**Six-axis industrial robot arm, floor-mounted**

**Who needs it, and why**
- System integrators and machine builders put the arm into their own cells for welding, handling and assembly.
- They want a mid-priced arm that fits between fixtures and can be repaired on site. Cost matters, but not before uptime.
- Volume: 200 a year.

**Performance**
- Payload 16 kg, with its centre of mass 100 mm ahead of the tool flange.
- Reach 1.6 m, from the base axis to the wrist centre.
- Axis speeds, from the base outward: 156, 156, 156, 330, 330 and 615°/s.
- The base axis covers a full turn. The wrist tilts at least 115° each way. Forearm roll and tool roll reach at least 300° each way.
- Repeatability ±0.1 mm.

**Size and mass**
- At most 270 kg.
- The wrist passes between fixtures 220 mm apart.
- No exposed cable within 500 mm of the tool flange, measured along the arm.
- The fixed base and its connector panel stay inside a 550 mm square centred on the base axis.

**Interfaces**
- Tool: ISO 9409-1-50-4-M6.
- Floor: eight M16 anchors on a 398 mm circle, 11° to each side of the diagonals.
- Separate cabinet: 400 V three-phase, six servo drives. Its two cables need MIL-DTL-5015 (insert 32-7) and MIL-DTL-38999 (shell 15) sockets.
- Threaded places for customers' valves and cables.

**Safety and surroundings**
- ISO 10218-1. The three main axes must be stopped safely if control fails at full speed.
- One person can free someone trapped with the drives off, but not by accident.
- Factory hall, 5 to 45 °C, with dust, oil mist and drips.
- Any motor can be changed without taking the arm apart.

**Our means**
- We machine, cut gears, grind, work sheet metal, weld, paint and assemble. Regular suppliers cast, forge, mould, heat-treat and build electronics, and sell us drive components.

## Design

## What each axis must hold

The worst static case is the arm stretched level. I take 680 mm from shoulder to elbow. The wrist centre lies 695 mm along the forearm and 110 mm above the elbow, so √(695² + 110²) = 704 mm away. With the shoulder 220 mm ahead of the base axis, reach is 220 + 680 + 704 = 1,604 mm.

The payload then hangs 680 + 704 + 160 + 100 = 1,644 mm from the shoulder: 16 × 9.81 × 1.644 = 258 N m. Estimated link masses of 24, 31 and 20 kg (upper arm, forearm, wrist) add about 550 N m.

| Axis | Static need, N m | Rated / peak, N m | Motor, reducer and drive losses give, N m | Motor speed, rpm (limit) |
|---|---|---|---|---|
| A1 | none, acceleration only | 900 / 2,200 | 980 | 3,124 (4,500) |
| A2 | about 810 | 1,000 / 2,500 | 1,010 | 3,146 (4,500) |
| A3 | about 280 | 400 / 1,000 | 525 | 3,276 (5,000) |
| A4, A5 | about 46 each | 60 / 150 | 125 and 90 | 4,400 (5,000 and 6,000) |
| A6 | none with the load on its axis | 30 / 70 | 36 | 5,125 (6,000) |

The A4 and A5 figure is 16 × 9.81 × 0.26 = 41 N m, plus the tilting head. The reducers are rated at 980, 1,000, 412, 118, 82 and 33 N m, so each bears its axis's rating.

## Choices that shape the arm

| Question | Chosen | Alternative, and why it loses |
|---|---|---|
| Wrist motors | Behind the elbow | In the wrist, a 158 mm motor on the tilt axis beside the 106 mm head makes 264 mm, over the 220 allowed. The three motors' 6.7 kg, moved from 0.22 m behind the elbow to 0.5 m ahead, would add 47 N m to A3. |
| A1 cabling | Through a hollow reducer | An outside loop round the 440 mm rim needs π × 440 × 370/360 = 1,420 mm of moving slack. |
| A2 weight | Carried by the motor | A balancer adds a pivoted unit, while 810 of 1,000 N m already suffices. |
| Upper arm | One hollow arm on the near side | Two cheeks add a second joint at each end and hem in the forearm. The reducers' own bearings carry a one-sided arm. |
| A1 stop | A travelling block | A fixed stop ends travel before half a turn each way. |

## A full turn with cables in the middle

The A1 motor stands beside the axis. Its 26-tooth pinion drives an 85-tooth gear of module 2, then a 36.75:1 cycloidal reducer: 120:1 in all. A bearing above the pinion's teeth keeps most of the tooth force off the motor shaft.

A fixed steel sleeve of 62 mm bore takes twelve cables in a 58 mm bundle. About 750 mm of slack in the base shares the twist of 185° each way. A seal on the sleeve keeps grease from the cables.

## Three shafts through one forearm

Each rear motor drives one of three concentric shafts by a toothed belt. The outer tube turns the A4 strain-wave reducer. The middle tube and centre shaft go on through mitre gears and side belts to A5 and A6. The controller corrects for the coupling between these axes.

The 8 mm centre shaft is the critical one. Over its 678 mm span it would whirl near 2,100 rpm. A steady bearing at mid-span raises this to about 8,500 rpm on rigid supports, or an estimated 7,000 with the tube's own give. It runs at 5,125.

The A4 reducer's crossed-roller bearing carries the wrist. Payload and wrist put about 150 N m on it; it bears 580.

The tubes take only small keys: 0.7 mm of wall remains under each keyseat. The A5 motor's peak of 5.7 N m gives 5,700 / (2 × 165 × 0.7) = 25 MPa of shear there, but the notch and the set screws' pressure on the keys come on top. Both must be worked out, and the screws' tightening torque set, before release.

## Hitting the ends of travel

A1 must pass half a turn. A dog under the turntable pushes a steel block up to 25° from its middle position, until one of its two buffers meets an anvil in the base. The stretched arm's inertia is an estimated 173 kg m², so the energy is ½ × 173 × 2.72² = 640 J. Buffers of Ø40 × 80 spread it over half their length. If the failed control keeps driving, A1's peak torque adds 2,200 × 0.04 / 0.152 = 580 J; on A2 the arm's weight adds more. Buffers and anvils of all three main axes must still be sized for that.

A2 has two such buffers. A3 has two of Ø25 × 50, struck by steel pins. The wrist axes are limited by software alone.

## Pieces at two hundred a year

This volume pays for sand-casting patterns, not for dies. The castings need 1.2° of draft, 3 mm of machining stock and rounded corners.

| Pieces | Material | Process |
|---|---|---|
| Base, turntable | Ductile iron, for stiffness near the floor | Cored sand casting, machining |
| Upper arm, forearm, fork | Aluminium A356, for low moving mass | Cored sand casting, milling |
| A4 housing and hub, bearing cartridges | Aluminium 6061-T6 | Turning, drilling |
| Tilting housing, nose, wrist covers | Aluminium 6061-T6 | Milling |
| Tubes, cross shafts, A6 input shaft, trunnion, cable sleeve | Steel C45 | Turning; seal tracks ground |
| Centre shaft | Hardened shaft steel | Ground bar, ends and keyseats machined |
| Pulleys, tool flange | Steel C45 | Turning, milling or drilling |
| A1 gear pair | 16MnCr5 | Turning, hobbing, hardening, grinding |
| Foot; screw rings | S235; C45 | Laser cutting, machining where needed |
| Connector box, lid, belt cover | DC01 sheet | Laser cutting; the box is folded |
| Motor plates | Aluminium 6061-T6 | Laser cutting, milling |
| A1 stop block; rim ring, idler arms | Steel S235 | Milling; laser cutting, tapping |

At its waist the upper arm is a closed box of about 122 × 112 mm round a 100 × 90 mm core. Its section modulus is (112 × 122³ − 90 × 100³) / (6 × 122) = 155,000 mm³. A2's full 2,500 N m gives 16 MPa; a crash on its stop, with an estimated 44 kN × 0.137 m = 6,000 N m, gives 39. The sections through the end openings need a load test.

Motors, reducers, bearings, mitre gears, belts, seals, buffers and connectors are bought.

## Cables and the connection box

Both cabinet cables enter a box low on the base's rear. Its lid also carries six brake-release buttons. They sit in guarded wells and work only while a key switch is turned. It stays turned by itself, since a sprung one would take the second hand and let A2 or A3 sink unheld. Its key comes out only when it's off.

A hand-chain hoist for 500 kg and a sling, which aren't in the model yet, must come with the arm, for a beam over the cell, at least 3 m up. Hung straight, the hand chain could be 1.45 m from the buttons with the base between, too far for many people. So the hoist's chain guide swivels, and the rescuer draws the chain 0.6 m toward the base: a slant of 17° over 2 m of height. The sling goes round the forearm 0.3 m ahead of the elbow and is drawn tight before a brake opens. With the arm stretched level it then bears 280 / 0.3 = 933 N for A3, or 810 / 0.98 = 827 N for A2: 95 kg at most. The buttons must work without mains too, so a 1.2 Ah battery in the cabinet backs their 24 V. Even at the whole rail's 2.5 A, ten minutes take only 2.5 × 10 / 60 = 0.42 Ah.

From the turntable, a 42 mm conduit runs inside the upper arm, loops over the elbow and passes through the forearm to its far side, where the cables branch to four motors. Drains empty the turntable and base; the wrist's grease rooms are sealed.

## Assembly and service

1. Join foot and base, then lay in the A1 block.
2. Build the A1 reducer into the turntable, lower it, and fit sleeve and motor.
3. Add the A2 drive and the upper arm.
4. Build the forearm with its shafts on the bench, then hang it.
5. Fit the fork, head, nose, flange and wrist belts.
6. Draw in the harness, fill with grease and set the zeros.

The A1 motor lifts out with its pinion after four screws. Rear motors slide on slotted plates, and a window lets fingers and a gauge reach their belts. Each motor contains its axis's brake, so the arm must be propped before one comes off.

## Check against the brief

| Target | Verdict |
|---|---|
| 16 kg at 100 mm | Met by estimate for static torque; A2 needs about 810 of 1,000 N m |
| 1.6 m reach | Met: 1,604 mm |
| Axis speeds | Met by motor speed and ratio; the centre shaft's whirl at A6's full speed is to be tested |
| Travel | Met: base 370°, tilt ±130°, both rolls ±350°. The controller must keep the links apart in some poses |
| ±0.1 mm repeatability | To be tested. A1's 0.24 mm of tooth play gives 0.24 / 85 / 36.75 × 1,604 = 0.12 mm of lost motion at the wrist centre; play in reducers, mitre gears and belts is still to be added |
| 270 kg | Met by estimate: the budget is 217 kg, but the pieces come to about 236 kg without harness and grease, for which 34 kg remain; to be weighed |
| 220 mm passage | Met with the forearm unrolled: 199 mm over the covers. Rolled by about 27°, the wrist spans the full 220 and can't pass. This stays open: the buyer must say whether unrolled is enough, or the side belt drives and their covers must get flatter |
| Cable-free 500 mm | Met: about 660 mm |
| 550 mm square | Met: the panel reaches 250 mm from the axis, of 275 |
| Tool, floor and cabinet interfaces | Met: four M6 on a 50 mm circle; eight 18 mm holes on 398 mm, 11° beside the diagonals; both named sockets |
| Customers' threads | Met: four M10 on turntable, six M8 on upper arm, four M8 and seven M5 on forearm, four M5 on wrist |
| Stops, ISO 10218-1 | Open: buffers and anvils must be sized for a drive that keeps pushing, then tested; inspect stops and elbow conduit after a crash. The cabinet's stop circuit has yet to be proved to the standard |
| Freeing a person | To be tested: one hand holds the button while the other pulls the hoist's chain, up to 1.45 − 0.6 = 0.85 m along and past the base. The buttons sit 0.14 m above the floor, so with the chain held 1 m up the hands are √(0.85² + 0.86²) = 1.2 m apart; if that's too far, the chain must hang lower. The hoist bears 500 kg, of 95 needed, and a battery backs the 24 V; the cell must have a beam for the hoist, at least 3 m up |
| Dust, drips, temperature | To be tested |
| Motor change | Met, with the arm propped; A6's motor comes off before A5's, since their plates overlap, and the zero is set again |
| Mid-range cost | Not costed; pieces and work at 200 a year must be priced |

Other risks stay open. Uptime isn't shown: the lives of reducers, belts and twisting harness need working out. Turntable and wrist are heavier than I budgeted, so A2's and A3's static torques must be reworked with weighed pieces. The A5 side belt pulls 150 / 80 / 0.0191 = 98 N at peak before losses, and losses may exhaust the 60 N set in each span, so tooth jump must be tested. The first turntables should be sectioned behind the side pad for shrinkage, and the first centre gears checked for hardness. The A1 reducer's 134 mm input flange must be agreed with its supplier.

I won't release the arm until one person has freed a dummy from under it.

design.py (build123d, millimetres) builds the pieces and their assembly, and ends with product, the parts list, where each made piece names the folder of its shop programs. Its other words: bodies: what moves as one, the first standing still; joins: how the copies of a body hold; joints: a tree, each at 0 in the pose drawn; stops: copies that meet at the end of a range; couples: gears, screws, belts and cables; followers: pushed along until they touch; cables: drawn only; order: each copy with the way it comes from, and how far; show: about six seconds of the product at work; stands: false if it is held, hung or bolted down; mounted: what a wall, door or bench holds; pushed: stays until it is moved on; yearly: how many are made in a year; spec: the ratings, loads, sizes and flows of such a product; drives: what moves each axis; tools: tool points with their payload. Part 1 of 5:

FILE: design.py
"""Six-axis industrial robot arm: 16 kg payload, 1.6 m reach, wrist motors behind the elbow."""
import functools
import math
from types import SimpleNamespace as Sizes

from build123d import *


# ---------------------------------------------------------------- axes
A2_X, A2_Z = 220, 555
ARM_LENGTH, ARM_ANGLE = 680, 118
A4_RISE, FOREARM_LENGTH, HAND_LENGTH = 110, 695, 160
A1_RANGE, A2_RANGE, A3_RANGE = 185, (-35, 155), (-130, 154)  # to each side; up from level; down from stretched

# ---------------------------------------------------------------- shop practice
STOCK, DRAFT, CAST_FILLET = 3, 1.2, 5  # on castings
LEAD, GAP = 0.5, 0.1  # lead-in chamfer; running gap in a bought unit
PLAY, WIDE_PLAY = 0.04, 0.16  # off the diameter of a spigot, and of a large one
TIGHT, WARM_TIGHT = 0.01, {22: 0.015, 30: 0.02, 37: 0.02}  # interference of a bearing's ring with steel; with aluminium, by diameter, where it outlasts 50 K of warming
SLIP, FLOAT = 0.02, 1  # play under a hub, round a motor's or reducer's pilot, and at a ring that slides or is bonded; end room where a shaft grows
GRIND = 0.2  # stock on a diameter that is ground
KEY, SMALL_KEY = Sizes(w=3, depth=1.8, hub=1.4), Sizes(w=2, depth=1.2, hub=1)  # DIN 6885 A: the largest that the tubes' walls take, and the centre shaft's
KEY_L, KEY_BEHIND = 10, 2  # their length, and their middle from a hub's set screw
GAUGE_D, GAUGE_L = 5, 6  # a pair of reamed holes across each axis takes the gauge that sets its zero
NUT = Sizes(size=5, across=8, high=4.7)  # ISO 4032
CLINCH_NUTS, CLINCH_SHANK = {3: (4.2, 6.3, 1.5), 4: (5.4, 7.9, 2)}, 0.9  # hole, body, height
DOWEL_D, DOWEL_L, DOWEL_FIT = 6, 16, 0.02  # ISO 2338; reamed so much under on one side and over on the other
DIAMOND = Sizes(d=5.99, land=1, waist=4.4)  # the g6 head of a diamond pin of the same size
PITCH = {3: 0.5, 4: 0.7, 5: 0.8, 6: 1, 8: 1.25, 10: 1.5, 12: 1.75}
TAP_DRILL = {3: 2.5, 4: 3.3, 5: 4.2, 6: 5, 8: 6.8, 10: 8.5, 12: 10.2}
CLEARANCE = {3: 3.4, 4: 4.5, 5: 5.5, 6: 6.6, 8: 9, 10: 11, 12: 13.5}
COUNTERBORE = {4: 8, 5: 10, 6: 11, 8: 15, 10: 18, 12: 20}
HEAD_D = {3: 5.5, 4: 7, 5: 8.5, 6: 10, 8: 13, 10: 16, 12: 18}  # ISO 4762
HEX_KEY = {3: 2.5, 4: 3, 5: 4, 6: 5, 8: 6, 10: 8, 12: 10}
BUTTON_HEAD = {4: (7.6, 2.2, 2.5), 5: (9.5, 2.75, 3), 6: (10.5, 3.3, 4)}  # ISO 7380: across, high, key
SUNK_HEAD = {10: (22.4, 6.2, 6)}  # ISO 10642: across, high, key
CAPTIVE_WASHER = {4: (12, 1), 5: (10, 1)}  # ISO 10644: across, thick
SET_SCREW_KEY = {4: 2, 5: 2.5, 6: 3, 8: 4}  # ISO 4026

# ---------------------------------------------------------------- bought units; sizes and ratings are those of their class
# Keyed right-angle plugs: the thread of their socket, body, and the cable's outlet.
LARGE_PLUG = Sizes(thread=23, d=27, length=22, outlet=16, outlet_z=13.5, reach=22)
SMALL_PLUG = Sizes(thread=12, d=17, length=20, outlet=12, outlet_z=13, reach=16)
ENCODER_PLUG, SOCKET_L = Sizes(thread=12, d=15, length=33, outlet=10, outlet_z=27.5, reach=14), 7
# Servomotors: lengths count from the flange; key: width, and depth of its way in the hub; box: width, height, start, end; sealed: pilot and shaft stand in grease.
MOTOR_130 = Sizes(frame=130, flute=43, flange=14, stator=140, brake=60, encoder=12, cap_d=96, pilot=110, pilot_h=6, pcd=145, screw=8,
                  shaft=22, shaft_l=55, key=(6, 2.8), box=(62, 50, 158, 210), plug=LARGE_PLUG, sealed=True, grams=(8200, 1400, 500, 1900))
MOTOR_100 = Sizes(frame=100, flute=33, flange=12, stator=105, brake=45, encoder=10, cap_d=76, pilot=95, pilot_h=6, pcd=115, screw=8,
                  shaft=19, shaft_l=45, key=(6, 2.8), box=(52, 34, 110, 156), plug=LARGE_PLUG, sealed=True, grams=(3500, 800, 300, 1000))
MOTOR_80 = Sizes(frame=80, flute=26, flange=9, stator=92, brake=40, encoder=44, cap_d=70, pilot=70, pilot_h=3, pcd=90, screw=5,
                 shaft=19, shaft_l=55, key=(6, 2.8), box=(40, 30, 116, 142), plug=SMALL_PLUG, sealed=False, grams=(1850, 550, 200, 600))
MOTOR_60_LONG = Sizes(frame=60, flute=20, flange=9, stator=84, brake=36, encoder=38, cap_d=56, pilot=50, pilot_h=3, pcd=70, screw=4,
                      shaft=14, shaft_l=30, key=(5, 2.3), box=(38, 34, 110, 136), plug=SMALL_PLUG, sealed=False, grams=(1150, 330, 150, 370))
MOTOR_60 = Sizes(**{**vars(MOTOR_60_LONG), "stator": 50, "box": (38, 34, 76, 102), "grams": (770, 330, 150, 250)})
# Cycloidal reducers: lengths count from the carrier's face toward the motor.
RV1 = Sizes(out_d=176, spigot=100, body=214, flange=250, flange_z=(30, 52), length=72, pcd=233, count=16, screw=10,
            out_pcd=140, out_count=12, out_screw=12, hollow=72, ratio=36.75, grams=(8000, 10500, 1000))
RV2 = Sizes(out_d=150, spigot=60, body=176, flange=210, flange_z=(12, 34), length=78, pcd=194, count=24, screw=8,
            out_pcd=116, out_count=16, out_screw=10, hollow=24, ratio=121, grams=(5200, 7300, 500))
RV3 = Sizes(out_d=106, spigot=36, body=126, flange=159, flange_z=(11, 27), length=62, pcd=143, count=16, screw=8,
            out_pcd=76, out_count=12, out_screw=8, hollow=20, ratio=126, grams=(2600, 3400, 300))
RV_SPIGOT_H, RV_THREAD = 4, 2  # thread depth in diameters
RV1_INPUT = Sizes(d=134, neck=92, top=85, pcd=122, count=6, screw=5, pilot=84, pilot_h=3)  # the centre gear's screws and their driver pass outside its bearing
# Strain-wave reducers with their own crossed-roller bearings: lengths count from the output face toward the input; cords: the O-rings in that face.
WAVE4 = Sizes(out_d=115, body=122, cup=81, flange=142, corner=None, flange_z=(16, 31), spigot=104, length=60, pcd=132, angles=range(15, 360, 30), screw=5,
              out_pcd=76, out_count=12, out_screw=6, hollow=22, hub=38, cords=(56, 90), ratio=80, grams=(1300, 1300, 500))
WAVE5 = Sizes(out_d=70, body=85, cup=63.5, flange=86, corner=22, flange_z=(30, 38), spigot=78, length=44, pcd=94,  # a square flange, with three screws in each corner
              angles=[corner + side for corner in range(45, 360, 90) for side in (-9, 0, 9)], screw=4,
              out_pcd=29, out_count=8, out_screw=6, hollow=0, hub=13, cords=(61,), ratio=80, grams=(700, 600, 200))
WAVE6 = Sizes(out_d=90, out_l=17, body=70, length=40, pcd=58, count=8, screw=4,
              out_pcd=82, out_count=12, out_screw=4, hub=22, hub_z=(16, 35), access=14, cords=(20,), case_cord=36, ratio=50, grams=(380, 340, 100))
WAVE_DISC, WAVE_NOSE, WAVE_CAM = 15, 6, 11  # output disc; how far it stands out; the cam's width
# Ball bearings, sealed on both sides: bore, outside, width, and the inner ring's outside.
B6900, B6903, B6805, B6812, B6816 = (10, 22, 6, 13.8), (17, 30, 7, 21.2), (25, 37, 7, 28.8), (60, 78, 10, 66), (80, 100, 10, 87)
MR128, B608, B6007 = (8, 12, 3.5, 9.2), (8, 22, 7, 12.5), (35, 62, 14, 43.5)
A1_SEAL, SHAFT_SEAL, TUBE_SEAL, CENTRE_SEAL, A6_SEAL = (70, 90, 10), (10, 19, 7), (18, 28, 7), (8, 12, 3), (14, 24, 7)  # lip seals: shaft, bore, width
CORD, CORD_GROOVE = 2.5, (3.4, 2)  # O-rings; their grooves' width and depth
PLUG_D, PLUG_L = 10, 8  # grease plugs M10x1
MITRE = Sizes(module=1.5, teeth=24, face=7, back=30, hub=30, boss=1, screw_at=25, backlash=0.12)
STOP_PIN, OVERRUN = Sizes(d=22, h=25, stud=16, pitch=1.5, stud_l=20, boss=32), 3  # the stops meet so many degrees beyond an axis's range
# Struck by the stretched arm at full speed and load, a buffer of A1 or A2 is squeezed to half its length.
STOP_BUFFER, ANVIL_T = Sizes(d=40, h=80, stud=10, stud_l=15), 22  # the cast lugs that bear this are so thick
ELBOW_BUFFER = Sizes(d=25, h=50, stud=6, stud_l=12)  # takes the 110 J of A3 in 22 mm with 13 kN

# ---------------------------------------------------------------- foot and base
FOOT_D, FOOT_H, FOOT_CHAMFER = 440, 20, 6
FOOT_OPENING, FOOT_BORE, FOOT_RECESS = 300, 304, 6
ANCHOR_PCD, ANCHOR_D, ANCHOR_PAIR, FLOOR_DOWEL_D = 398, 18, 11, 12  # M16 anchors in four pairs, clear of the connector box
FOOT_PCD, FOOT_SCREWS, FOOT_SCREW, FOOT_SINK = 330, 12, 10, 0.5
DRUM_D, BAND_D, BAND_Z, BASE_TOP = 360, 396, 222, 307
BASE_WALL, BAND_WALL, SOLE_H, SOLE_BORE, BASE_SPIGOT_H = 9, 13, 24, 286, 4
DECK_UNDER, DECK_Z, DECK_PAD_D, DECK_PAD_H = 205, 225, 184, 2
CLAMPING = Sizes(deck=(130, (10, 120, 240, 310)), tub=(140, (55, 180, 265, 320)), plug=8, pitch=1)  # radius and angles of the holes that clamp the castings for milling, and are then plugged
DRAIN_D, WEEP_Z, WEEP_ANGLES = 6.6, 33, (100, 220, 340)
CUP_DRAIN = Sizes(angles=(30, 120), z=212, fall=25, length=38)  # from the deck to the outside, under the band
LABYRINTH_D, LABYRINTH_Z = 386, 297
# A1's trailing stop: radii and heights of the drag block; half angles of its tooth and of the turntable's dog
DRAG = Sizes(inner=133, wall=160, outer=181, z=233, shelf=279, top=295, corner=6, tooth=7, dog=10, room=4)
TRACK = Sizes(r=155, groove=22, depth=9, play=1, inner=132, half=50, run_out=63)  # two rails on the deck, between which the block's tenon runs; the cup is cleared to run_out, for the buffers' stroke
DRAG_BUFFERS = Sizes(r=152, angle=36, z=258)  # their middles, to each side of the block
A1_PORT = Sizes(angle=60, r=79, d=6.6, z=214, rib=21, plug=12, pitch=1.5, plug_l=10, ring=8)  # lets the grease out below the reducer
BOX_W, BOX_H, BOX_Z, BOX_FRONT, BOX_REAR, SHEET = 160, 120, 113, -182, -231, 2
BOX_PAD, BOX_STEP, BOX_STEP_R, BOX_WINDOW = (168, 130), 13, 8, (126, 86)
BOX_SCREW, BOX_SCREW_X, BOX_SCREW_PITCH, BOX_BEND, BOX_PLAY = 5, -189, 92, 2, 0.2
BOX_DRAIN_D, BOX_DRAIN_X = 4, -205
LID_W, LID_H, LID_WINDOW, LID_SCREWS_AT, LID_SCREW, LID_GASKET = 152, 112, (126, 92), (140, 50), 4, 1
POWER_SOCKET = Sizes(at=(-32, -20), shell=50.8, rear=50.8, cutout=51.3, flange=57.2, pitch=44.5)  # MIL-DTL-5015, shell 32
SIGNAL_SOCKET = Sizes(at=(17, -28), shell=25.4, rear=22, cutout=23.5, flange=31, pitch=24.6)  # MIL-DTL-38999/20, shell 15
SOCKET_FLANGE_H, SOCKET_OUT, SOCKET_IN, SOCKET_SCREW, EARTH_AT, BASE_EARTH_AT = 3, 16, 14, 3, (48, -6), (70, 10)
HARNESS_CLAMP = Sizes(angle=35, r=112, bore=60, d=76, rise=50, pad=36)  # under the deck
BOARD_W, BOARD_H, BOARD_T, BOARD_AT, BOARD_HOLES_AT, STANDOFF_H, STANDOFF_D = 116, 38, 2, (0, 26), (108, 30), 12, 4.2
BUTTONS, BUTTON_PITCH, BUTTON_HOLE, BUTTON_H = 6, 18, 10, 5.3  # brake release
GUARD = Sizes(size=(124, 22), t=8, well=15, pitch=115)  # each button lies 4 deep in a well of its own
KEY_SWITCH = Sizes(at=(49, -32), thread=16, thread_l=12, flat=0.8, bezel=19, body=14, length=30, nut=3)
BRAKE_HEADER_AT, CELL_HEADER_AT, KEY_HEADER_AT = (-32, -13), (14, -13), (45, -13)
CELL_HOLDER = Sizes(at=(-17.5, 10.2), pegs=((2.75, -6), (49.25, 6)), peg=2.65)  # for an AA cell: its plus pin, and its pegs from there
SLEEVE_D, SLEEVE_BORE, SLEEVE_TOP, SLEEVE_FLANGE, SLEEVE_FLANGE_H, SLEEVE_PCD, SLEEVE_SCREWS, SLEEVE_CORD_Z = 70, 62, 360, 98, 6, 86, 4, 8
SLEEVE_TAPER = (3, 5)  # leads the seal's lip on: off the diameter, and long
POWER_CABLES, ENCODER_CABLE = (12, 12, 10, 8, 8, 8), 6.5
# Radius and angle of each motor's power and encoder lane in the bundle.
LANES = {"A1": ((23, 105), (23, 75)), "A2": ((23, 20), (23, -15)), "A3": ((0, 0), (11, 0)), **{f"A{4 + k}": ((11, 51 + 103 * k), (11, 103 + 103 * k)) for k in range(3)}}
GLAND = Sizes(d=76, h=14, pcd=106, ear=16, ear_h=6, screw=5, play=0.4)  # on the turntable's hub

# ---------------------------------------------------------------- turntable
RIM_D, RIM_UNDER, RIM_TOP = 440, 309, 319
RIM_PCD, RIM_STEP, RIM_SCREWS, RIM_FIRST, RIM_SCREW = 372, 36, 9, 54, 6  # the tenth place lies under the shoulder
RIM_RING, RIM_FACED = (384, 340, 10), 317  # the rim's underside is faced outside this diameter
TUB_R, TUB_TOP, COLUMN_FILLET = 173, 420, 18
TUB_WALL, COLUMN_FAR = 11, 80
SCUPPER = Sizes(size=(30, 12), angle=172, x=140)  # the tub empties over the rim, through its back and its far wall
WALL_Y, WALL_TURN, WALL_LEAN = -94, 15, 7.5  # the side wall at x = 0, and how it stands; it leans clear of the arm over the whole stroke of the rear A2 buffer
WALL_EDGE = ((-132, TUB_TOP), (36, 584))
FAR_WALL_EDGE = ((40, 385), (125, 560))
NECK_AT, NECK_R = (315, 345), 120
BARREL_D, BARREL_NEAR, BARREL_FAR = 228, -52, 85
BARREL_WALL, BARREL_END, BARREL_RING = 11, 13, 22
MOTOR_BOSS, MOTOR_BOSS_H, MOTOR_THREAD = 22, 24, 15  # keep the A2 and A3 motors' threads out of the grease
A2_FACE = -64  # the A2 carrier's face, and the upper arm's
WALL_HOLE_AT, WALL_HOLE_D = (76, 421), 46
SIDE_PAD_AT, SIDE_PAD, SIDE_PAD_Y, SIDE_PAD_HOLES, SIDE_POCKET = (-47, 409), (102, 62), -120, (80, 40), (54, 36)
ZERO_LUG = Sizes(angle=188, r=204, size=(24, 34), top=338, gauge_z=(329, 275))  # the gauge's holes in the lug and in the base
A2_STOP = Sizes(r=137, y=-42, window=58, through=68, reach=90)  # where the buffers' tips lie; the width and depth of their windows in the side wall; their anvils reach so far to the barrel
ANVIL_MILL = 14
MODULE, GEAR_TEETH, PINION_TEETH, BACKLASH, A1_MOTOR_ANGLE, A1_MOTOR_Z = 2, 85, 26, 0.12, 108, 395
GEAR_W, GEAR_BORE, GEAR_SINK, PINION_W, PINION_HUB, PINION_SCREW_Z, PINION_COLLAR = 18, 73, 6, 22, 34.5, 62, 42
GEAR_ROOM_D, GEAR_ROOM_TOP, DOME_WALL, RV1_RING_D, HUB_D, HUB_TOP, HUB_BORE = 186, 333, 10, 254, 122, 362, 73
TOWER, TOWER_R, TOWER_BORE, TOWER_FLOOR = 130, 14, 102, 350
CONDUIT_D, CLAMP_D, CLAMP_W, CLAMP_RISE, CLAMP_SCREW, CLAMP_THREAD, STRAP_D, STRAP_W = 42, 62, 30, 35, 6, 11, 50, 20
REAR_CLAMP = Sizes(angle=222, r=176, z=400, tilt=45)
FRONT_CLAMP_AT = (42, -150)

# ---------------------------------------------------------------- upper arm: x from A2 toward A3
SHOULDER_R, HEAD_R, ARM_EDGE_R = 110, 72, 11
ARM_WALL, ARM_PARTING, ARM_INNER_EDGE_R = 11, -116, 4
ARM_WIDTHS = ((113, 82), (224, 68), (380, 62), (520, 63), (610, 68))  # x, half width
ARM_OUTER = ((-125, -126), (0, -160), (110, -189), (230, -208), (370, -213), (510, -208), (600, -190), (680, -162), (765, -130))  # x, y
ARM_INNER = ((100, -66), (370, -101), (590, -111))  # x, y
LOWER_OPENING, UPPER_OPENING = (77, 32, 72), (54, 23, 62)  # radius, tip radius, distance of the tip's centre
A3_FACE = -109  # the A3 carrier's face, and the arm head's
SHOULDER_FLOOR, HEAD_FLOOR, SHOULDER_HUB, HEAD_HUB, HUB_RISE = -84, -124, 76, 36, 7
A2_RING, A3_RING, RING_T = (140, 80), (96, 44), 4
ARM_PADS, ARM_PAD, ARM_PAD_Y, ARM_PAD_PITCH = (184, 517), (70, 24), -214, 25
ARM_DRAINS = ((86, 14), (612, 9))  # x, and z to both sides; they also clamp the arm for milling
A2_LUG = Sizes(angle=-33, half=19, radii=(119, 148), y=(-76, -28))  # on the inner face; it meets the turntable's two buffers
# At each end of A3 a steel pin of the forearm squeezes a buffer against an anvil on the inner face. y, inset: the buffer's axis, inside the pin's circle
A3_ANVIL = Sizes(y=-97, inset=2.5, width=30, end=-86, tips=(12, 17), roots=(19, 23))
ANVIL_GUSSET = Sizes(reach=40, depth=50)  # carries the anvil that stands out behind the arm
STRAP_X, HEAD_PLUG_X = -8, 10.5  # on the head's hub
ARM_NUB = Sizes(at=(562, -70), d=10)

# ---------------------------------------------------------------- forearm: origin on A3, x toward the wrist
FOREARM_REAR, FOREARM_FRONT = -132, 348
FOREARM_WALL, REAR_WALL = 8, 12
# x, half width, underside, top, corner radius above, below
FOREARM_ROWS = ((-58, 80, 22, 178, 9, 9), (34, 80, 30, 177, 15, 34), (126, 75, 40, 176, 32, 62), (218, 72, 40, 179, 56, 68), (310, 75, 35, 185, 73.5, 73.5))
BELT_ROOM_FLOOR = -51
A3_BOSS_D, A3_SEAT_Y = 162, -82
A3_MOTOR_Y, A3_RELIEF_D, A3_RING_H, A3_ROOM_D, A3_ROOM_END = 40, 150, 25, 142, 27
WEB_EDGE, WEB_W, WEB_CORE, WEB_RIM = ((52, -62), (94, -30), (135, 10), (175, 33), (235, 42)), 76, 16, 11
WEB_PAD = Sizes(at=(108, -20), angle=44, length=62, pitch=50)
BLANK_SCREW, BLANK_SCREW_L, BELLY_SCREWS_AT = 5, 6, ((-122, -66), (-104, -66))  # button heads shut the threads for a user's cable clips
SPOT_FACE = Sizes(d=12, depth=1)  # takes the cast skin from under their heads
TUNNEL_AT, TUNNEL_D, TUNNEL_BOSS, TUNNEL_HALF = (140, 57), 48, 62, 62
GROMMET = Sizes(flange=54, t=4, length=20, rib=0.5)  # in both mouths of the tunnel
SERVICE_AT, SERVICE_CAP = (-76, 123), Sizes(d=32, pitch=1.5, head=39, length=10)
TOP_LUGS, TOP_LUG, TOP_LUG_Z, TOP_LUG_PITCH = (-112, 103), (22, 104), 194, 76
TOP_PAD_X, TOP_PAD, TOP_PAD_Z = -25, (100, 120), 183
SCOOP, SCOOP_R, SCOOP_BLEND = ((184, 154), (308, 154), (258, 104), (222, 108), (198, 128)), 65, 40
FOREARM_PAD_X, FOREARM_PAD, FOREARM_PAD_Y, FOREARM_PAD_PITCH = 301, (44, 20), -80, 12
BUFFER = Sizes(r=98, angle=-32, d=28, h=41, seat=-66, back=-34, stud=20, pitch=1.5, stud_l=30)  # the steel pin under the elbow
BUFFER_LUG = Sizes(width=32, root=56, reach=24)  # it flares into the A3 boss, and stands a little proud of the web
A3_STOP = Sizes(r=134, angle=39, wall=22)  # a pin behind the conduit, on a boss that is level with the A3 seat
A3_PLUG_Y = 13.5  # grease goes in at the arm's head, through the reducer, and out here
HARNESS_PAD_AT, HARNESS_PAD_Y, HARNESS_PAD, HARNESS_PITCH = (-6, 105), 83, (58, 56), 32  # for the conduit's last strap, and the cable grip behind it
CABLE_GRIP = Sizes(size=(56, 56), t=16, pitch=42, screw=5, turn=66)  # turn: of its insert, to the lay of the cables
MARK_PAD_AT, MARK_PAD, MARK_PAD_Y = (88, 14), (30, 16), -60
BULKHEAD_X, BULKHEAD_T, BULKHEAD_BOSS, BULKHEAD_BORE = -50, 9, 56, 33
SNAP_RING = Sizes(t=1.5, w=2.3, groove=38, slot=1.6, lip=2.4, gap=12)  # SB 37, and its groove behind the outer tube's bearing
REAR_BAR, REAR_BAR_T = (44, 77), 11
PLATE_T, PLATE_W, PLATE_R, PLATE_SCREW, PLATE_SLOT, PLATE_TRAVEL = 8, 160, 9, 5, 6, (1.5, 3)  # travel along the belt: to fit it, and to tension it
UPPER_PLATE, LOWER_PLATE, PLATE_LAP = (63, 178), (-51, 58), 3.5  # heights; the two upper plates lap so far past the middle
UPPER_PLATE_SCREWS, LOWER_PLATE_SCREWS = ((20, 72), (71, 171)), ((-72, 72), (-44.5, 49))  # across, and heights
BELT_WINDOW = Sizes(at=(-97, 128), size=(50, 60), corner=10, cover=(66, 76), screws=(57, 67), screw=4)  # on the far side
UPPER_MOTOR_Y, UPPER_CENTRES, LOWER_MOTOR_Y, LOWER_CENTRES = 45, 50, -38, 115
A4_HOUSING_D, A4_HOUSING_L = 150, 44
A4_SPIGOT, A4_SPIGOT_H, A4_WEB, A4_ROOM, A4_SKIRT = 116, 4, 10, 143, 142  # the hub's skirt runs in the housing as a labyrinth

# ---------------------------------------------------------------- wrist drive train
BELT_PITCH, BELT_W, BELT_BACK, BELT_LINE = 5, 9, 1.7, 0.57  # HTD 5M
BELT_TOOTH, GROOVE = Sizes(high=2.06, r=1.49), Sizes(depth=2.16, root=1.56, tip=0.48, flare=7)  # HTD 5M: the belt's tooth, and the radii and flanks of a pulley's groove
SMALL_TEETH, LARGE_TEETH, PULLEY_W, PULLEY_RIM, PULLEY_RIM_H, PULLEY_BOSS = 24, 32, 11.5, 2.5, 1.5, 1
SHAFT_D, CENTRE_D, SHAFT_END, ABUTMENT = 10, 8, 14.5, 2.5  # SHAFT_END: from a mitre gear's apex; ABUTMENT: on a shaft's diameter, against an inner ring
MIDDLE_TUBE, OUTER_TUBE, TUBE_TRACK = (18, 12), (28, 20), (17.9, 14)  # the middle tube is ground so far under its seal
A6_BELT_X, A5_BELT_X, A4_BELT_X = -131, -117, -96  # where the rear pulleys' teeth begin
SET_SCREW, END_SCREW, END_THREAD, COLLAR_L, MOTOR_HUB_WALL = 4, 4, 8, 1.5, 6
MIDDLE_HUB, OUTER_HUB, DRIVE_L = (34, 7), (42, 10), 24
A5_APEX, A6_APEX = -215, -165  # behind the wrist centre
# Each wrist belt is a tooth longer than its pulleys ask, and goes on slack; its idler is swung in until the spans pull with 60 N.
IDLER = Sizes(pivot=(-65, 29), d=30, w=11, collar=6.5, head=2, arm=27, angles=(38.3, 32), arm_w=16, arm_t=10, screw=6)
CARTRIDGE = Sizes(d=40, flange=62, flange_h=6, nose=30, bore=17, end=80, pcd=52, count=4, screw=4, cord=6)  # cord: its O-ring, from the flange

# ---------------------------------------------------------------- wrist: origin at the wrist centre
FORK_REAR, FORK_FLANGE_D, FORK_FLANGE_H = -271, 150, 10
FORK_PILOT, FORK_PILOT_H = 90, 4
FORK_CORD = 100  # the O-ring between hub and fork
FORK_H, FORK_HALF, FORK_GAP, FORK_CROWN_D, THROAT, THROAT_TOP = 110, 80, 55, 124, (-112, 36), -136
RING_PCD, RING_ANGLES, RING_SCREW = 136, (12, 32), 6
FLUTE_D, NECK_W = 12, 10  # room for the ring screws and their driver
FORK_ROOM, FORK_ROOM_END, FORK_ROOM_R, FORK_WINDOW = (108, 86), -134, 22, 84
BELT_FLOOR, BELT_POCKET, BELT_POCKET_REAR, BELT_POCKET_R = 66, 82, -248, 33
THROAT_PLUG = Sizes(d=16, pitch=1.5, length=10, proud=2)  # over the centre shaft's end screw
COVER_REAR, COVER_R, COVER_T, COVER_WALL, COVER_EDGE, COVER_GASKET, COVER_SINK = -254, 12, 19, 3, 10, 0.5, 7.5
COVER_SCREW, COVER_SCREW_R, COVER_PITCH, COVER_REAR_SCREW = 5, 48.5, 62.5, (-246, 33)
HAND_HALF, HAND_R, HAND_NECK, HAND_BLEND, HAND_FRONT, HAND_H, HAND_CORNER = 53, 52, 61, 10, 97, 118, 15
A5_FACE, A5_POCKET, A5_POCKET_Y, HAND_WALL, HAND_ROOM, NOSE_PILOT, NOSE_PILOT_H = -36, 88, -40, 9, 70, 80, 5
A5_DOWEL_PCD = 52
NOSE_PLATE, NOSE_D, NOSE_END, NOSE_SEAT, NOSE_PCD, NOSE_PAIR, NOSE_SCREW = 114, 104, 133, 106, 118, 8, 5
HAND_PLUG_X, FORK_PLUG_AT, NOSE_HOLE, NOSE_DOWEL_R, NOSE_GAUGE_ANGLE = 22, (-178, -46), 16, 46.5, -63
FORK_CLIPS_AT, HAND_SCREW_AT = ((-95, -61, FORK_H / 2), (-212, -68, FORK_H / 2), (-241, 0, FORK_CROWN_D / 2)), (50, 40)
ZERO_TICK = Sizes(x=57, length=12, w=1.5, depth=0.5)  # A5's, against the fork's nose
TRUNNION_LIP, TRUNNION_PCD, TRUNNION_SCREWS = 65, 50, 6
FLANGE_D, FLANGE_L, FLANGE_CUP, FLANGE_CHAMFER = 106, 26, 12, 2
TOOL_PCD, TOOL_SCREWS, TOOL_SCREW, TOOL_DOWEL, TOOL_RECESS, TOOL_SPIGOT, TOOL_DEPTH, TOOL_CHANNEL = 50, 4, 6, 6, 31.5, 63, 6, 94  # ISO 9409-1-50-4-M6

# ---------------------------------------------------------------- sizes that follow
SLOPE = math.tan(math.radians(DRAFT))
A3_X, A3_Z = A2_X + ARM_LENGTH * math.cos(math.radians(ARM_ANGLE)), A2_Z + ARM_LENGTH * math.sin(math.radians(ARM_ANGLE))
A1_CENTRES = MODULE * (GEAR_TEETH + PINION_TEETH) / 2
A1_MOTOR_XY = (A1_CENTRES * math.cos(math.radians(A1_MOTOR_ANGLE)), A1_CENTRES * math.sin(math.radians(A1_MOTOR_ANGLE)))
RV1_SEAT_Z, RV1_TOP = DECK_Z + RV1.flange_z[1], DECK_Z + RV1.length
GEAR_Z = DECK_Z + RV1_INPUT.top
A1_BEARING_Z = GEAR_ROOM_TOP + 2
A1_SEAL_Z = A1_BEARING_Z + B6816[2] + 2
PINION_ROOM = B6007[1] + SLIP
DRAG_TRAVEL = A1_RANGE + OVERRUN - 180 + DRAG.tooth + DRAG.dog
TRACK_W = 2 * (DRAG.outer + TRACK.play - TRACK.r)
RV2_SEAT_Y = A2_FACE + RV2.flange_z[1]
UPPER_MOTOR_Z = A4_RISE + math.sqrt(UPPER_CENTRES ** 2 - UPPER_MOTOR_Y ** 2)
LOWER_MOTOR_Z = A4_RISE - math.sqrt(LOWER_CENTRES ** 2 - LOWER_MOTOR_Y ** 2)
MOTOR_FACE_X = FOREARM_REAR - PLATE_T
A4_FACE_X = FOREARM_FRONT + A4_WEB + WAVE4.flange_z[1]
BEARING_BOSS_X, BEARING_SINK = A4_BELT_X + PULLEY_W + PULLEY_RIM_H + OUTER_HUB[1] + PULLEY_BOSS, SNAP_RING.lip + SNAP_RING.slot
OUTER_BEARING_X = BEARING_BOSS_X + BEARING_SINK
GEAR_BEARING = MITRE.back + MITRE.boss  # from a mitre gear's apex to the bearing behind it
SHAFT_SEAL_SEAT = GEAR_BEARING + B6900[2] + FLOAT + SHAFT_SEAL[2]
PINION_Z = GEAR_Z - (PINION_W - GEAR_W) / 2
PULLEY_L = PULLEY_W + PULLEY_RIM_H
CROSS_SEAT = CARTRIDGE.end + COLLAR_L
CROSS_END = CROSS_SEAT + PULLEY_L
A6_FACE = HAND_LENGTH - FLANGE_L + FLANGE_CUP

# ---------------------------------------------------------------- frames: z points the way of the name
UP, DOWN = Location(), Rot(180, 0, 0)
FRONT, REAR = Location(Plane.YZ), Location(Plane((0, 0, 0), (0, -1, 0), (-1, 0, 0)))
NEAR, FAR = Location(Plane.XZ), Location(Plane((0, 0, 0), (-1, 0, 0), (0, 1, 0)))
SHOULDER, ELBOW = Pos(A2_X, 0, A2_Z), Pos(A3_X, 0, A3_Z)
ARM, HEAD = SHOULDER * Rot(0, -ARM_ANGLE, 0), Pos(ARM_LENGTH, 0, 0)
A4_LINE = Pos(0, 0, A4_RISE)
WRIST = ELBOW * A4_LINE * Pos(FOREARM_LENGTH, 0, 0)
ON_BASE = (Align.CENTER, Align.CENTER, Align.MIN)
CUT = Mode.SUBTRACT


# ================================================================ features
def up(z):
    return Pos(0, 0, z)


def spin(angle):
    return Rot(0, 0, angle)


def circle_of(place, pcd, count, first=0.0, step=None):
    """Seats on a pitch circle about the place's z."""
    return [place * spin(first + k * (step or 360 / count)) * Pos(pcd / 2, 0) for k in range(count)]


def corners_of(place, across, high):
    return [place * Pos(x * across / 2, y * high / 2) for x in (-1, 1) for y in (-1, 1)]


def row_of(place, pitch, count):
    return [place * Pos((k - (count - 1) / 2) * pitch, 0) for k in range(count)]


def lifted(seats, z):
    return [seat * up(z) for seat in seats]


def half_section(*corners, lead=LEAD):
    """A turned half section through (diameter, z) or (diameter, z, chamfer); every square outside corner gets a lead-in."""
    points = [Vector(c[0] / 2, 0, c[1]) for c in corners]
    around = list(zip(points[-1:] + points[:-1], points, points[1:] + points[:1]))
    hand = sum(p.cross(q).Y for _, p, q in around)
    outline = []
    for corner, (a, p, b) in zip(corners, around):
        square = p.X > 0 and (p - a).cross(b - p).Y * hand > 0 and abs((p - a).dot(b - p)) < 1e-6 and min((p - a).length, (b - p).length) > 0.1
        size = corner[2] if len(corner) > 2 else min(lead, 0.4 * (p - a).length, 0.4 * (b - p).length) * square
        outline += [p + (a - p).normalized() * size, p + (b - p).normalized() * size] if size else [p]
    return Face(Wire.make_polygon(outline))


def cast_section(*corners, radius=CAST_FILLET):
    """A cast half section through (diameter, z), with every corner off the axis rounded."""
    face = half_section(*corners, lead=0)
    return face.fillet_2d(radius, [v for v in face.vertices() if v.X > 0])


def disc(place, d, z0, z1, mode=Mode.ADD):
    with Locations(place * up(min(z0, z1))):
        Cylinder(d / 2, abs(z1 - z0), align=ON_BASE, mode=mode)


def boss(place, d, z0, z1, mode=Mode.ADD, draft=DRAFT):
    """A drafted round that is d across at its end z1."""
    with Locations(place * up(z0)):
        Cone(d / 2 + (z1 - z0) * math.tan(math.radians(draft)), d / 2, z1 - z0, align=ON_BASE, mode=mode)


def pad(place, size, corner, z0, z1, mode=Mode.ADD, draft=DRAFT):
    """A drafted pad, or pocket, that has its size at its end z1."""
    with BuildSketch(Plane(place * up(z1))) as outline:
        RectangleRounded(*size, corner)
    extrude(outline.sketch, z0 - z1, taper=-draft, mode=mode)


def drafted_stock(parting, x0, x1, width, high):
    """Trims a casting to faces that fall away from the parting; they keep the stock, on average, beyond these sizes."""
    more = STOCK + high * SLOPE / 2
    with BuildSketch(Plane(parting * Pos((x0 + x1) / 2, 0))) as plan:
        Rectangle(x1 - x0 + 2 * more, width + 2 * more)
    with BuildPart(mode=Mode.PRIVATE) as prism:
        extrude(plan.sketch, 2 * high, both=True, taper=DRAFT)
    add(prism.part, mode=Mode.INTERSECT)


def bore(place, d, depth, lead=1.0):
    """A seat that goes down from the place, with a lead-in at its mouth."""
    shape = Solid.revolve(half_section((0, 0), (d + 2 * lead, 0), (d, -lead), (d, -depth), (0, -depth), lead=0), 360, Axis.Z)
    with Locations(place):
        add(shape, mode=CUT)


def holes(seats, d, depth, above=0.0):
    with Locations(*lifted(seats, -depth)):
        Cylinder(d / 2, depth + above, align=ON_BASE, mode=CUT)


def tapped(seats, size, depth, pitch=None, drilled=None):
    """Blind threads; the tap drill goes three pitches deeper, or as deep as drilled."""
    core = size - pitch if pitch else TAP_DRILL[size]
    floor = -(drilled or depth + 3 * (pitch or PITCH[size]))
    shape = Solid.revolve(half_section((0, 0), (size, 0), (size, -depth), (core, -depth), (core, floor), (0, floor - 0.3 * core), lead=0), 360, Axis.Z)
    with Locations(*seats):
        add(shape, mode=CUT)


def face_groove(place, cord_d, mode=CUT):
    """The groove in a face for an O-ring of that bore."""
    (width, depth), inner = CORD_GROOVE, cord_d - 1
    with Locations(place):
        add(Solid.revolve(half_section((inner, 0), (inner + 2 * width, 0), (inner + 2 * width, -depth), (inner, -depth), lead=0), 360, Axis.Z), mode=mode)


def sector(place, radii, half, z0, z1, mode=Mode.ADD):
    """Part of a ring, so many degrees to each side of the place's x."""
    inner, outer = (2 * r for r in radii)
    with Locations(place * spin(-half)):
        add(Solid.revolve(half_section((inner, z0), (outer, z0), (outer, z1), (inner, z1), lead=0), 2 * half, Axis.Z), mode=mode)


def arc_lug(place, radii, half, z0, z1):
    """The same, rounded and drafted; it has its size at its end z1."""
    with BuildSketch(Plane(place * up(z1))) as plan:
        Polygon((0, 0), *[tuple(Vector(2 * radii[1], 0).rotate(Axis.Z, side * half))[:2] for side in (-1, 1)], align=None)
        Circle(radii[1], mode=Mode.INTERSECT)
        Circle(radii[0], mode=CUT)
        fillet(plan.vertices(), STOCK)
    extrude(plan.sketch, z0 - z1, taper=-DRAFT)


def dowel_hole(seat, tight):
    """Reamed blind, with the drill a little deeper."""
    d, depth, core = DOWEL_D + (-DOWEL_FIT if tight else DOWEL_FIT), DOWEL_L / 2 + 0.5, DOWEL_D - 0.2
    shape = Solid.revolve(half_section((0, 0), (d + 0.8, 0), (d, -0.4), (d, -depth), (core, -depth), (core, -depth - 1), (0, -depth - 1 - 0.3 * core), lead=0), 360, Axis.Z)
    with Locations(seat):
        add(shape, mode=CUT)


def gauge_hole(seat, depth=GAUGE_L):
    """Reamed blind, with the drill a little deeper."""
    core = GAUGE_D - 0.2
    shape = Solid.revolve(half_section((0, 1), (GAUGE_D, 1), (GAUGE_D, -depth), (core, -depth), (core, -depth - LEAD), (0, -depth - LEAD - 0.3 * core), lead=0), 360, Axis.Z)
    with Locations(seat):
        add(shape, mode=CUT)


def warm_seat(bearing):
    """The bore in aluminium that grips a bearing's outer ring."""
    return bearing[1] - WARM_TIGHT[bearing[1]]


def key_of(d):
    return KEY if d > CENTRE_D else SMALL_KEY


def hub_key(d):
    """Width and depth of the keyway in a hub of bore d."""
    return key_of(d).w, key_of(d).hub


def key_place(d, z):
    """The floor of a keyseat in a shaft of diameter d."""
    return up(z) * FRONT * up(d / 2 - key_of(d).depth) * spin(90)


def key_shape(place, key=KEY, mode=Mode.ADD):
    with BuildSketch(Plane(place)) as outline:
        SlotOverall(KEY_L, key.w)
    extrude(outline.sketch, key.w, mode=mode)


def keyseat(d, z):
    key_shape(key_place(d, z), key_of(d), CUT)


def keyway(shaft, key, z0, z1):
    with Locations(up(z0)):
        Box(shaft / 2 + key[1], key[0], z1 - z0, align=(Align.MIN, Align.CENTER, Align.MIN), mode=CUT)


def flatted(place, d, flat, z0, z1, mode=Mode.ADD):
    """A round with one flat, which keeps it from turning."""
    with BuildSketch(Plane(place * up(z0))) as section:
        Circle(d / 2)
        with Locations((d / 2 - flat, 0)):
            Rectangle(d, d, align=(Align.MIN, Align.CENTER), mode=CUT)
    extrude(section.sketch, z1 - z0, mode=mode)


def side_view(*points):
    """A face in the XZ plane through straight runs."""
    return Face(Wire.make_polygon([(x, 0, z) for x, z in points]))


def across(face, y0, y1, mode=Mode.ADD):
    return extrude(Pos(0, y0, 0) * face, y1 - y0, dir=(0, 1, 0), mode=mode)


# ================================================================ screw seats, each in the frame of the casting that it belongs to
FOOT_SEATS = circle_of(up(FOOT_H) * DOWN, FOOT_PCD, FOOT_SCREWS, 15)
ANCHOR_SEATS = [seat for side in (-1, 1) for seat in circle_of(up(FOOT_H), ANCHOR_PCD, 4, 45 + side * ANCHOR_PAIR)]
WEEP_SEATS = [spin(angle) * Pos(DRUM_D / 2, 0, WEEP_Z) * FRONT for angle in WEEP_ANGLES]
A1_PORT_SEAT, A1_DRAIN_SEAT = spin(A1_PORT.angle) * Pos(A1_PORT.r, 0, DECK_Z), spin(A1_PORT.angle) * Pos(DRUM_D / 2, 0, A1_PORT.z) * FRONT
CUP_DRAIN_SEATS = [spin(angle) * Pos(DRUM_D / 2, 0, CUP_DRAIN.z) * Rot(0, CUP_DRAIN.fall, 0) * FRONT for angle in CUP_DRAIN.angles]
DRAG_PLACE = spin(180)
A1_BUFFER_SEATS = [spin(side * DRAG_BUFFERS.angle) * Pos(DRAG_BUFFERS.r, -side * STOP_BUFFER.h / 2, DRAG_BUFFERS.z) * Rot(-side * 90, 0, 0) for side in (-1, 1)]
A1_ANVILS = [DRAG_PLACE * spin(side * DRAG_TRAVEL) * seat * up(STOP_BUFFER.h) for side, seat in zip((-1, 1), A1_BUFFER_SEATS)]
A1_OUT_SEATS = circle_of(up(DECK_UNDER) * DOWN, RV1.out_pcd, RV1.out_count, 15)
SLEEVE_SEATS = circle_of(up(DECK_UNDER) * DOWN, SLEEVE_PCD, SLEEVE_SCREWS)
DECK_PLUG_SEATS, TUB_PLUG_SEATS = ([spin(angle) * Pos(r, 0, z) for angle in angles] for (r, angles), z in ((CLAMPING.deck, DECK_Z - DECK_PAD_H), (CLAMPING.tub, RIM_TOP)))
BOX_SEATS = [Pos(BOX_SCREW_X, 0, BOX_Z + side * BOX_SCREW_PITCH / 2) * way * up(BOX_W / 2 - SHEET) for way in (NEAR, FAR) for side in (-1, 1)]
BOX_STEP_FACE = up(BOX_Z) * REAR * up(BOX_STEP - BOX_FRONT)

BASE_EARTH_SEAT, HARNESS_CLAMP_SEAT = BOX_STEP_FACE * Pos(*BASE_EARTH_AT), spin(HARNESS_CLAMP.angle) * Pos(HARNESS_CLAMP.r, 0, DECK_UNDER) * DOWN * spin(180)
SOCKET_SPOTS = [spot for socket in (POWER_SOCKET, SIGNAL_SOCKET) for spot in corners_of(Pos(*socket.at), socket.pitch, socket.pitch)]
GUARD_SPOTS = row_of(Pos(*BOARD_AT), GUARD.pitch, 2)
LID_SPOTS = [Pos(side * LID_SCREWS_AT[0] / 2, row * LID_SCREWS_AT[1]) for side in (-1, 1) for row in (-1, 0, 1)]
GLAND_SEATS = circle_of(up(HUB_TOP), GLAND.pcd, 2)
A1_CASE_SEATS = circle_of(up(RV1_SEAT_Z) * DOWN, RV1.pcd, RV1.count)
RIM_SEATS = circle_of(up(RIM_TOP), RIM_PCD, RIM_SCREWS, RIM_FIRST, RIM_STEP)
A1_MOTOR_SEAT = Pos(*A1_MOTOR_XY, A1_MOTOR_Z)
A2_CASE_SEATS = circle_of(SHOULDER * NEAR * up(-RV2_SEAT_Y), RV2.pcd, RV2.count)
A2_MOTOR_SEAT = SHOULDER * FAR * up(BARREL_FAR)
NEAR_WALL, FAR_WALL = Pos(0, WALL_Y, RIM_TOP) * spin(WALL_TURN) * Rot(-WALL_LEAN, 0, 0) * NEAR, Pos(0, COLUMN_FAR, RIM_TOP) * Rot(DRAFT, 0, 0) * FAR
SIDE_PAD_FACE = Pos(SIDE_PAD_AT[0], SIDE_PAD_Y, SIDE_PAD_AT[1]) * NEAR
SCUPPERS = [place * Pos(0, SCUPPER.size[1] / 2) for place in (spin(SCUPPER.angle) * Pos(TUB_R, 0, RIM_TOP) * FRONT, Pos(SCUPPER.x, COLUMN_FAR, RIM_TOP) * FAR)]
A2_LUG_PLACE = NEAR * spin(A2_LUG.angle)
A2_BUFFER_SEATS = [SHOULDER * A2_LUG_PLACE * spin(end + side * (A2_LUG.half + OVERRUN)) * Pos(A2_STOP.r, side * STOP_BUFFER.h, -A2_STOP.y) * Rot(side * 90, 0, 0)
                   for end, side in zip(A2_RANGE, (-1, 1))]
REAR_CLAMP_SEAT = spin(REAR_CLAMP.angle) * Pos(REAR_CLAMP.r, 0, REAR_CLAMP.z) * FRONT
FRONT_CLAMP_SEAT = Pos(*FRONT_CLAMP_AT, RIM_TOP)
A2_PLUG_SEAT = SHOULDER * FAR * up(BARREL_FAR) * spin(90) * Pos((MOTOR_130.frame + BARREL_D) / 4 - 5, 0)
A1_PLUG_SEATS = circle_of(up(GEAR_ROOM_TOP + DOME_WALL), (GEAR_ROOM_D + HUB_D) / 2, 2, 20)
A2_OUT_SEATS = circle_of(NEAR * up(-SHOULDER_FLOOR), RV2.out_pcd, RV2.out_count)
A3_OUT_SEATS = circle_of(HEAD * NEAR * up(-HEAD_FLOOR), RV3.out_pcd, RV3.out_count)
ARM_DRAIN_SEATS = [Pos(x, y, side * z) * FAR for (x, z), y in zip(ARM_DRAINS, (ARM_INNER[0][1], ARM_INNER[2][1])) for side in (-1, 1)]
ARM_PAD_FACES = [Pos(x, ARM_PAD_Y, 0) * NEAR * spin(90) for x in ARM_PADS]
A3_ANVILS = [HEAD * FAR * spin(end - 180 - pin.angle + side * (OVERRUN + math.degrees(math.asin((d + ELBOW_BUFFER.h) / 2 / pin.r))))
             * Pos(pin.r - A3_ANVIL.inset, side * ELBOW_BUFFER.h / 2) * spin(side * 90)  # x leads from the buffer's seat into its anvil
             for end, side, pin, d in zip(A3_RANGE, (-1, 1), (A3_STOP, BUFFER), (STOP_PIN.d, BUFFER.d))]
A3_BUFFER_SEATS = [anvil * up(A3_ANVIL.y) * REAR for anvil in A3_ANVILS]
HUB_PLUG_SEAT = NEAR * up(HUB_RISE - SHOULDER_FLOOR)
STRAP_SEAT, HEAD_PLUG_SEAT = (HEAD * NEAR * Pos(x, 0, HUB_RISE - HEAD_FLOOR) for x in (STRAP_X, HEAD_PLUG_X))
A3_CASE_SEATS = circle_of(NEAR * up(-A3_SEAT_Y), RV3.pcd, RV3.count, 180 / RV3.count)
A3_MOTOR_SEAT = FAR * up(A3_MOTOR_Y)
HARNESS_FACE = Pos(HARNESS_PAD_AT[0], HARNESS_PAD_Y, HARNESS_PAD_AT[1]) * FAR
HARNESS_SEAT, GRIP_FACE = row_of(HARNESS_FACE, HARNESS_PITCH, 2)
GRIP_SEATS = row_of(GRIP_FACE * spin(90), CABLE_GRIP.pitch, 2)
TUNNEL_MOUTHS = [Pos(TUNNEL_AT[0], 0, TUNNEL_AT[1]) * way * up(TUNNEL_HALF - STOCK) for way in (NEAR, FAR)]
WEB_PAD_FACE = Pos(WEB_PAD.at[0], 0, WEB_PAD.at[1]) * Rot(0, 180 - WEB_PAD.angle, 0)
FOREARM_BLANK_SEATS = lifted([*row_of(WEB_PAD_FACE * Pos(0, WEB_W / 3, -WEB_W / 3 * SLOPE) * Rot(-DRAFT, 0, 0), WEB_PAD.pitch, 2),
                              *[Pos(x, y, BELT_ROOM_FLOOR - y * SLOPE) * Rot(180 - DRAFT, 0, 0) for x, y in BELLY_SCREWS_AT]], -SPOT_FACE.depth)
BUFFER_SEAT = NEAR * up(-BUFFER.seat) * spin(BUFFER.angle) * Pos(BUFFER.r, 0)
A3_PIN_SEAT = NEAR * up(-A3_SEAT_Y) * spin(A3_STOP.angle) * Pos(A3_STOP.r, 0)
A3_PLUG_SEAT = Pos(0, A3_PLUG_Y, -A3_BOSS_D / 2 - 1) * DOWN
SERVICE_SEAT = Pos(SERVICE_AT[0], -PLATE_W / 2, SERVICE_AT[1]) * NEAR
FOREARM_PAD_FACE = Pos(FOREARM_PAD_X, FOREARM_PAD_Y, A4_RISE) * NEAR
LOWER_PLATE_SPOTS, UPPER_PLATE_SPOTS = ([(x, z) for x in xs for z in zs] for xs, zs in (LOWER_PLATE_SCREWS, UPPER_PLATE_SCREWS))
PLATE_SEATS = [REAR * Pos(side * x, z, -FOREARM_REAR) for spots, side in ((LOWER_PLATE_SPOTS, 1), (UPPER_PLATE_SPOTS, 1), (UPPER_PLATE_SPOTS, -1)) for x, z in spots]
WINDOW_FACE = Pos(BELT_WINDOW.at[0], PLATE_W / 2, BELT_WINDOW.at[1]) * FAR
WINDOW_SEATS = corners_of(WINDOW_FACE, *BELT_WINDOW.screws)
A4_HOUSING_SEAT = A4_LINE * FRONT * up(FOREARM_FRONT)
A4_MOTOR_SEAT = Pos(MOTOR_FACE_X, LOWER_MOTOR_Y, LOWER_MOTOR_Z) * REAR
A5_MOTOR_SEAT, A6_MOTOR_SEAT = (Pos(MOTOR_FACE_X, side * UPPER_MOTOR_Y, UPPER_MOTOR_Z) * REAR for side in (-1, 1))
RING_SPOTS = [spin(90 * half + side * angle) * Pos(RING_PCD / 2, 0) for half in (1, -1) for side in (1, -1) for angle in RING_ANGLES]
RING_SEATS = [FRONT * up(FORK_REAR + FORK_FLANGE_H) * spot for spot in RING_SPOTS]
COVER_SPOTS = [(COVER_SCREW_R, 0), *[(-k * COVER_PITCH, side * COVER_SCREW_R) for k in range(4) for side in (1, -1)], *[(COVER_REAR_SCREW[0], side * COVER_REAR_SCREW[1]) for side in (1, -1)]]
COVER_SIDES = (NEAR, Rot(-90, 0, 0))  # x stays along the forearm on both
COVER_SEATS = [side * Pos(*spot, FORK_HALF) for side in COVER_SIDES for spot in COVER_SPOTS]
IDLER_SPOTS = [Pos(*IDLER.pivot) * spin(angle) * Pos(-IDLER.arm, 0) for angle in IDLER.angles]
IDLER_SEATS = [side * Pos(*IDLER.pivot, BELT_FLOOR) for side in COVER_SIDES]
A5_CROSS, A6_CROSS = Pos(A5_APEX, 0, 0) * NEAR, Pos(A6_APEX, 0, 0) * FAR
A4_CASE_SPOTS, A5_CASE_SPOTS = ([spin(angle) * Pos(unit.pcd / 2, 0) for angle in unit.angles] for unit in (WAVE4, WAVE5))
A5_CASE_SEATS = [NEAR * up(BELT_FLOOR) * spot for spot in A5_CASE_SPOTS]
A5_DOWELS = circle_of(NEAR * up(-A5_FACE), A5_DOWEL_PCD, 2, 90)
A5_OUT_SEATS = circle_of(FAR * up(A5_FACE + HAND_WALL), WAVE5.out_pcd, WAVE5.out_count)
TRUNNION_SEATS = circle_of(FAR * up(HAND_HALF), TRUNNION_PCD, TRUNNION_SCREWS)
FORK_PLUG_SEATS, HAND_PLUG_SEATS = ([half * seat for half in (UP, DOWN)] for seat in (Pos(*FORK_PLUG_AT, FORK_H / 2), Pos(HAND_PLUG_X, 0, HAND_R)))  # fill and drain
FORK_CLIP_SEATS, THROAT_SEAT = [Pos(*spot) for spot in FORK_CLIPS_AT], FRONT * up(THROAT[0])
HAND_BLANK_SEAT, TICK_SEAT = Pos(*HAND_SCREW_AT, HAND_R), NEAR * Pos(ZERO_TICK.x, 0, HAND_HALF)
NOSE_SPOTS = [spin(45 + 90 * corner + side * NOSE_PAIR) * Pos(NOSE_PCD / 2, 0) for corner in range(4) for side in (1, -1)]
FOOT_DOWEL, A4_DOWEL, FORK_DOWEL, NOSE_DOWEL = Pos(FOOT_PCD / 2, 0, FOOT_H), Pos(WAVE4.pcd / 2, 0), Pos(0, RING_PCD / 2), Pos(NOSE_DOWEL_R, 0)
TABLE_GAUGE, BASE_GAUGE = (spin(ZERO_LUG.angle) * Pos(r, 0, z) * FRONT for r, z in zip((ZERO_LUG.r + ZERO_LUG.size[0] / 2, BAND_D / 2), ZERO_LUG.gauge_z))
BARREL_GAUGE = SHOULDER * Pos(0, A2_LUG.y[1] + 10, BARREL_D / 2)
ARM_GAUGES = [A2_LUG_PLACE * Pos(A2_LUG.radii[1], 0, 8 - A2_LUG.y[1]) * FRONT, HEAD * Pos(MARK_PAD_AT[1], ARM_PARTING - 2, -HEAD_R + 1) * DOWN]
FOREARM_GAUGE = Pos(MARK_PAD_AT[0] + MARK_PAD[0] / 2, MARK_PAD_Y + 10, MARK_PAD_AT[1]) * FRONT
HOUSING_GAUGE, HUB_GAUGE = (up(z) * NEAR * up(d / 2) for z, d in ((A4_WEB / 2, A4_HOUSING_D), (10, FORK_FLANGE_D)))
NOSE_GAUGE, FLANGE_GAUGE = (up(z) * spin(NOSE_GAUGE_ANGLE) * NEAR * up(d / 2) for z, d in ((NOSE_PLATE - HAND_FRONT + 9, NOSE_D), (-10, FLANGE_D)))
FORK_GAUGE, HAND_GAUGE = Pos(0, FORK_GAP + 6, -FORK_H / 2) * DOWN, Pos(0, HAND_HALF - 8, -HAND_R) * DOWN


def carrier_dowel(unit):
    """Between two screws of a reducer's carrier; z points into the carrier."""
    return spin(-180 / unit.out_count) * Pos(unit.out_pcd / 2, 0)


def motor_seats(place, motor):
    return circle_of(place, motor.pcd, 4, 45)


def cartridge_seats(apex):
    return circle_of(apex * up(BELT_FLOOR), CARTRIDGE.pcd, CARTRIDGE.count, 45)


# ================================================================ base
@functools.cache
def base_blank():
    """The drum as cast, lying on its side, before it is cored."""
    bottom, top = FOOT_H - BASE_SPIGOT_H - STOCK, BASE_TOP + STOCK
    with BuildPart() as blank:
        revolve(half_section((0, bottom), (SOLE_BORE, bottom), (DRUM_D, bottom + 4), (DRUM_D, BAND_Z - 1, 2), (BAND_D, BAND_Z, 1.5), (BAND_D, top - 1),
                             (BAND_D - 2 * BAND_WALL, top + 1), (0, top + 1), lead=0), Axis.Z)
        rear, half = BOX_FRONT - BOX_STEP - STOCK, BOX_PAD[0] / 2
        for way in (NEAR, FAR):
            with BuildSketch(Plane(Pos(rear / 2 - DRUM_D / 6, 0, BOX_Z) * way)) as side:
                RectangleRounded(-rear - DRUM_D / 3, BOX_PAD[1] + 2 * half * SLOPE, CAST_FILLET)
            extrude(side.sketch, half, taper=DRAFT)
    return blank.part


@functools.cache
def base_core():
    """The room for the harness below the deck, the cup for the A1 reducer above it, and the way to the connector box."""
    inside, cup, bore_d = DRUM_D - 2 * BASE_WALL, BAND_D - 2 * BAND_WALL, SLEEVE_D - 2 * STOCK
    under, over = DECK_UNDER + DECK_PAD_H, DECK_Z - DECK_PAD_H
    with BuildPart() as core:
        revolve(cast_section((0, -40), (SOLE_BORE, -40), (SOLE_BORE, FOOT_H + SOLE_H), (inside, FOOT_H + SOLE_H + 6), (inside, under), (DECK_PAD_D + 16, under),
                             (DECK_PAD_D, DECK_UNDER - STOCK), (bore_d, DECK_UNDER - STOCK), (bore_d, DECK_Z + STOCK), (DECK_PAD_D, DECK_Z + STOCK), (DECK_PAD_D + 16, over),
                             (inside - 10, over), (cup, over + 16), (cup, BASE_TOP + 50), (0, BASE_TOP + 50)), Axis.Z)
        pad(up(BOX_Z) * REAR, BOX_WINDOW, 10, DRUM_D / 3, 40 - BOX_FRONT, draft=0)
        pad(HARNESS_CLAMP_SEAT, (HARNESS_CLAMP.pad, HARNESS_CLAMP.pad), 6, -DECK_PAD_H - 1, STOCK, CUT, 0)
        disc(A1_DRAIN_SEAT, A1_PORT.rib, A1_PORT.r - DRUM_D / 2, 0, CUT)
        # Rails and anvils of the A1 stop
        for radii in ((TRACK.inner, TRACK.r - TRACK.groove / 2 + STOCK), (TRACK.r + TRACK.groove / 2 - STOCK, BAND_D / 2)):
            sector(DRAG_PLACE, radii, TRACK.half, over - 1, DRAG.z + STOCK, CUT)
        for face in A1_ANVILS:
            foot = Location(Plane((*tuple((face * up(ANVIL_T / 2)).position)[:2], 0), Plane(face).x_dir, (0, 0, 1)))
            pad(foot * Pos(BAND_WALL, 0), (STOP_BUFFER.d + 2 * (BAND_WALL + STOCK), ANVIL_T), STOCK, over - 1, DRAG.shelf, CUT, 0)
    return core.part


def track_slot(z, width, half):
    """Runs so many degrees to each side, out past both ends of the rails."""
    with BuildSketch(Plane(DRAG_PLACE * up(z))) as slot:
        SlotArc(Edge.make_circle(TRACK.r, start_angle=-half, end_angle=half), width)
    return slot.sketch
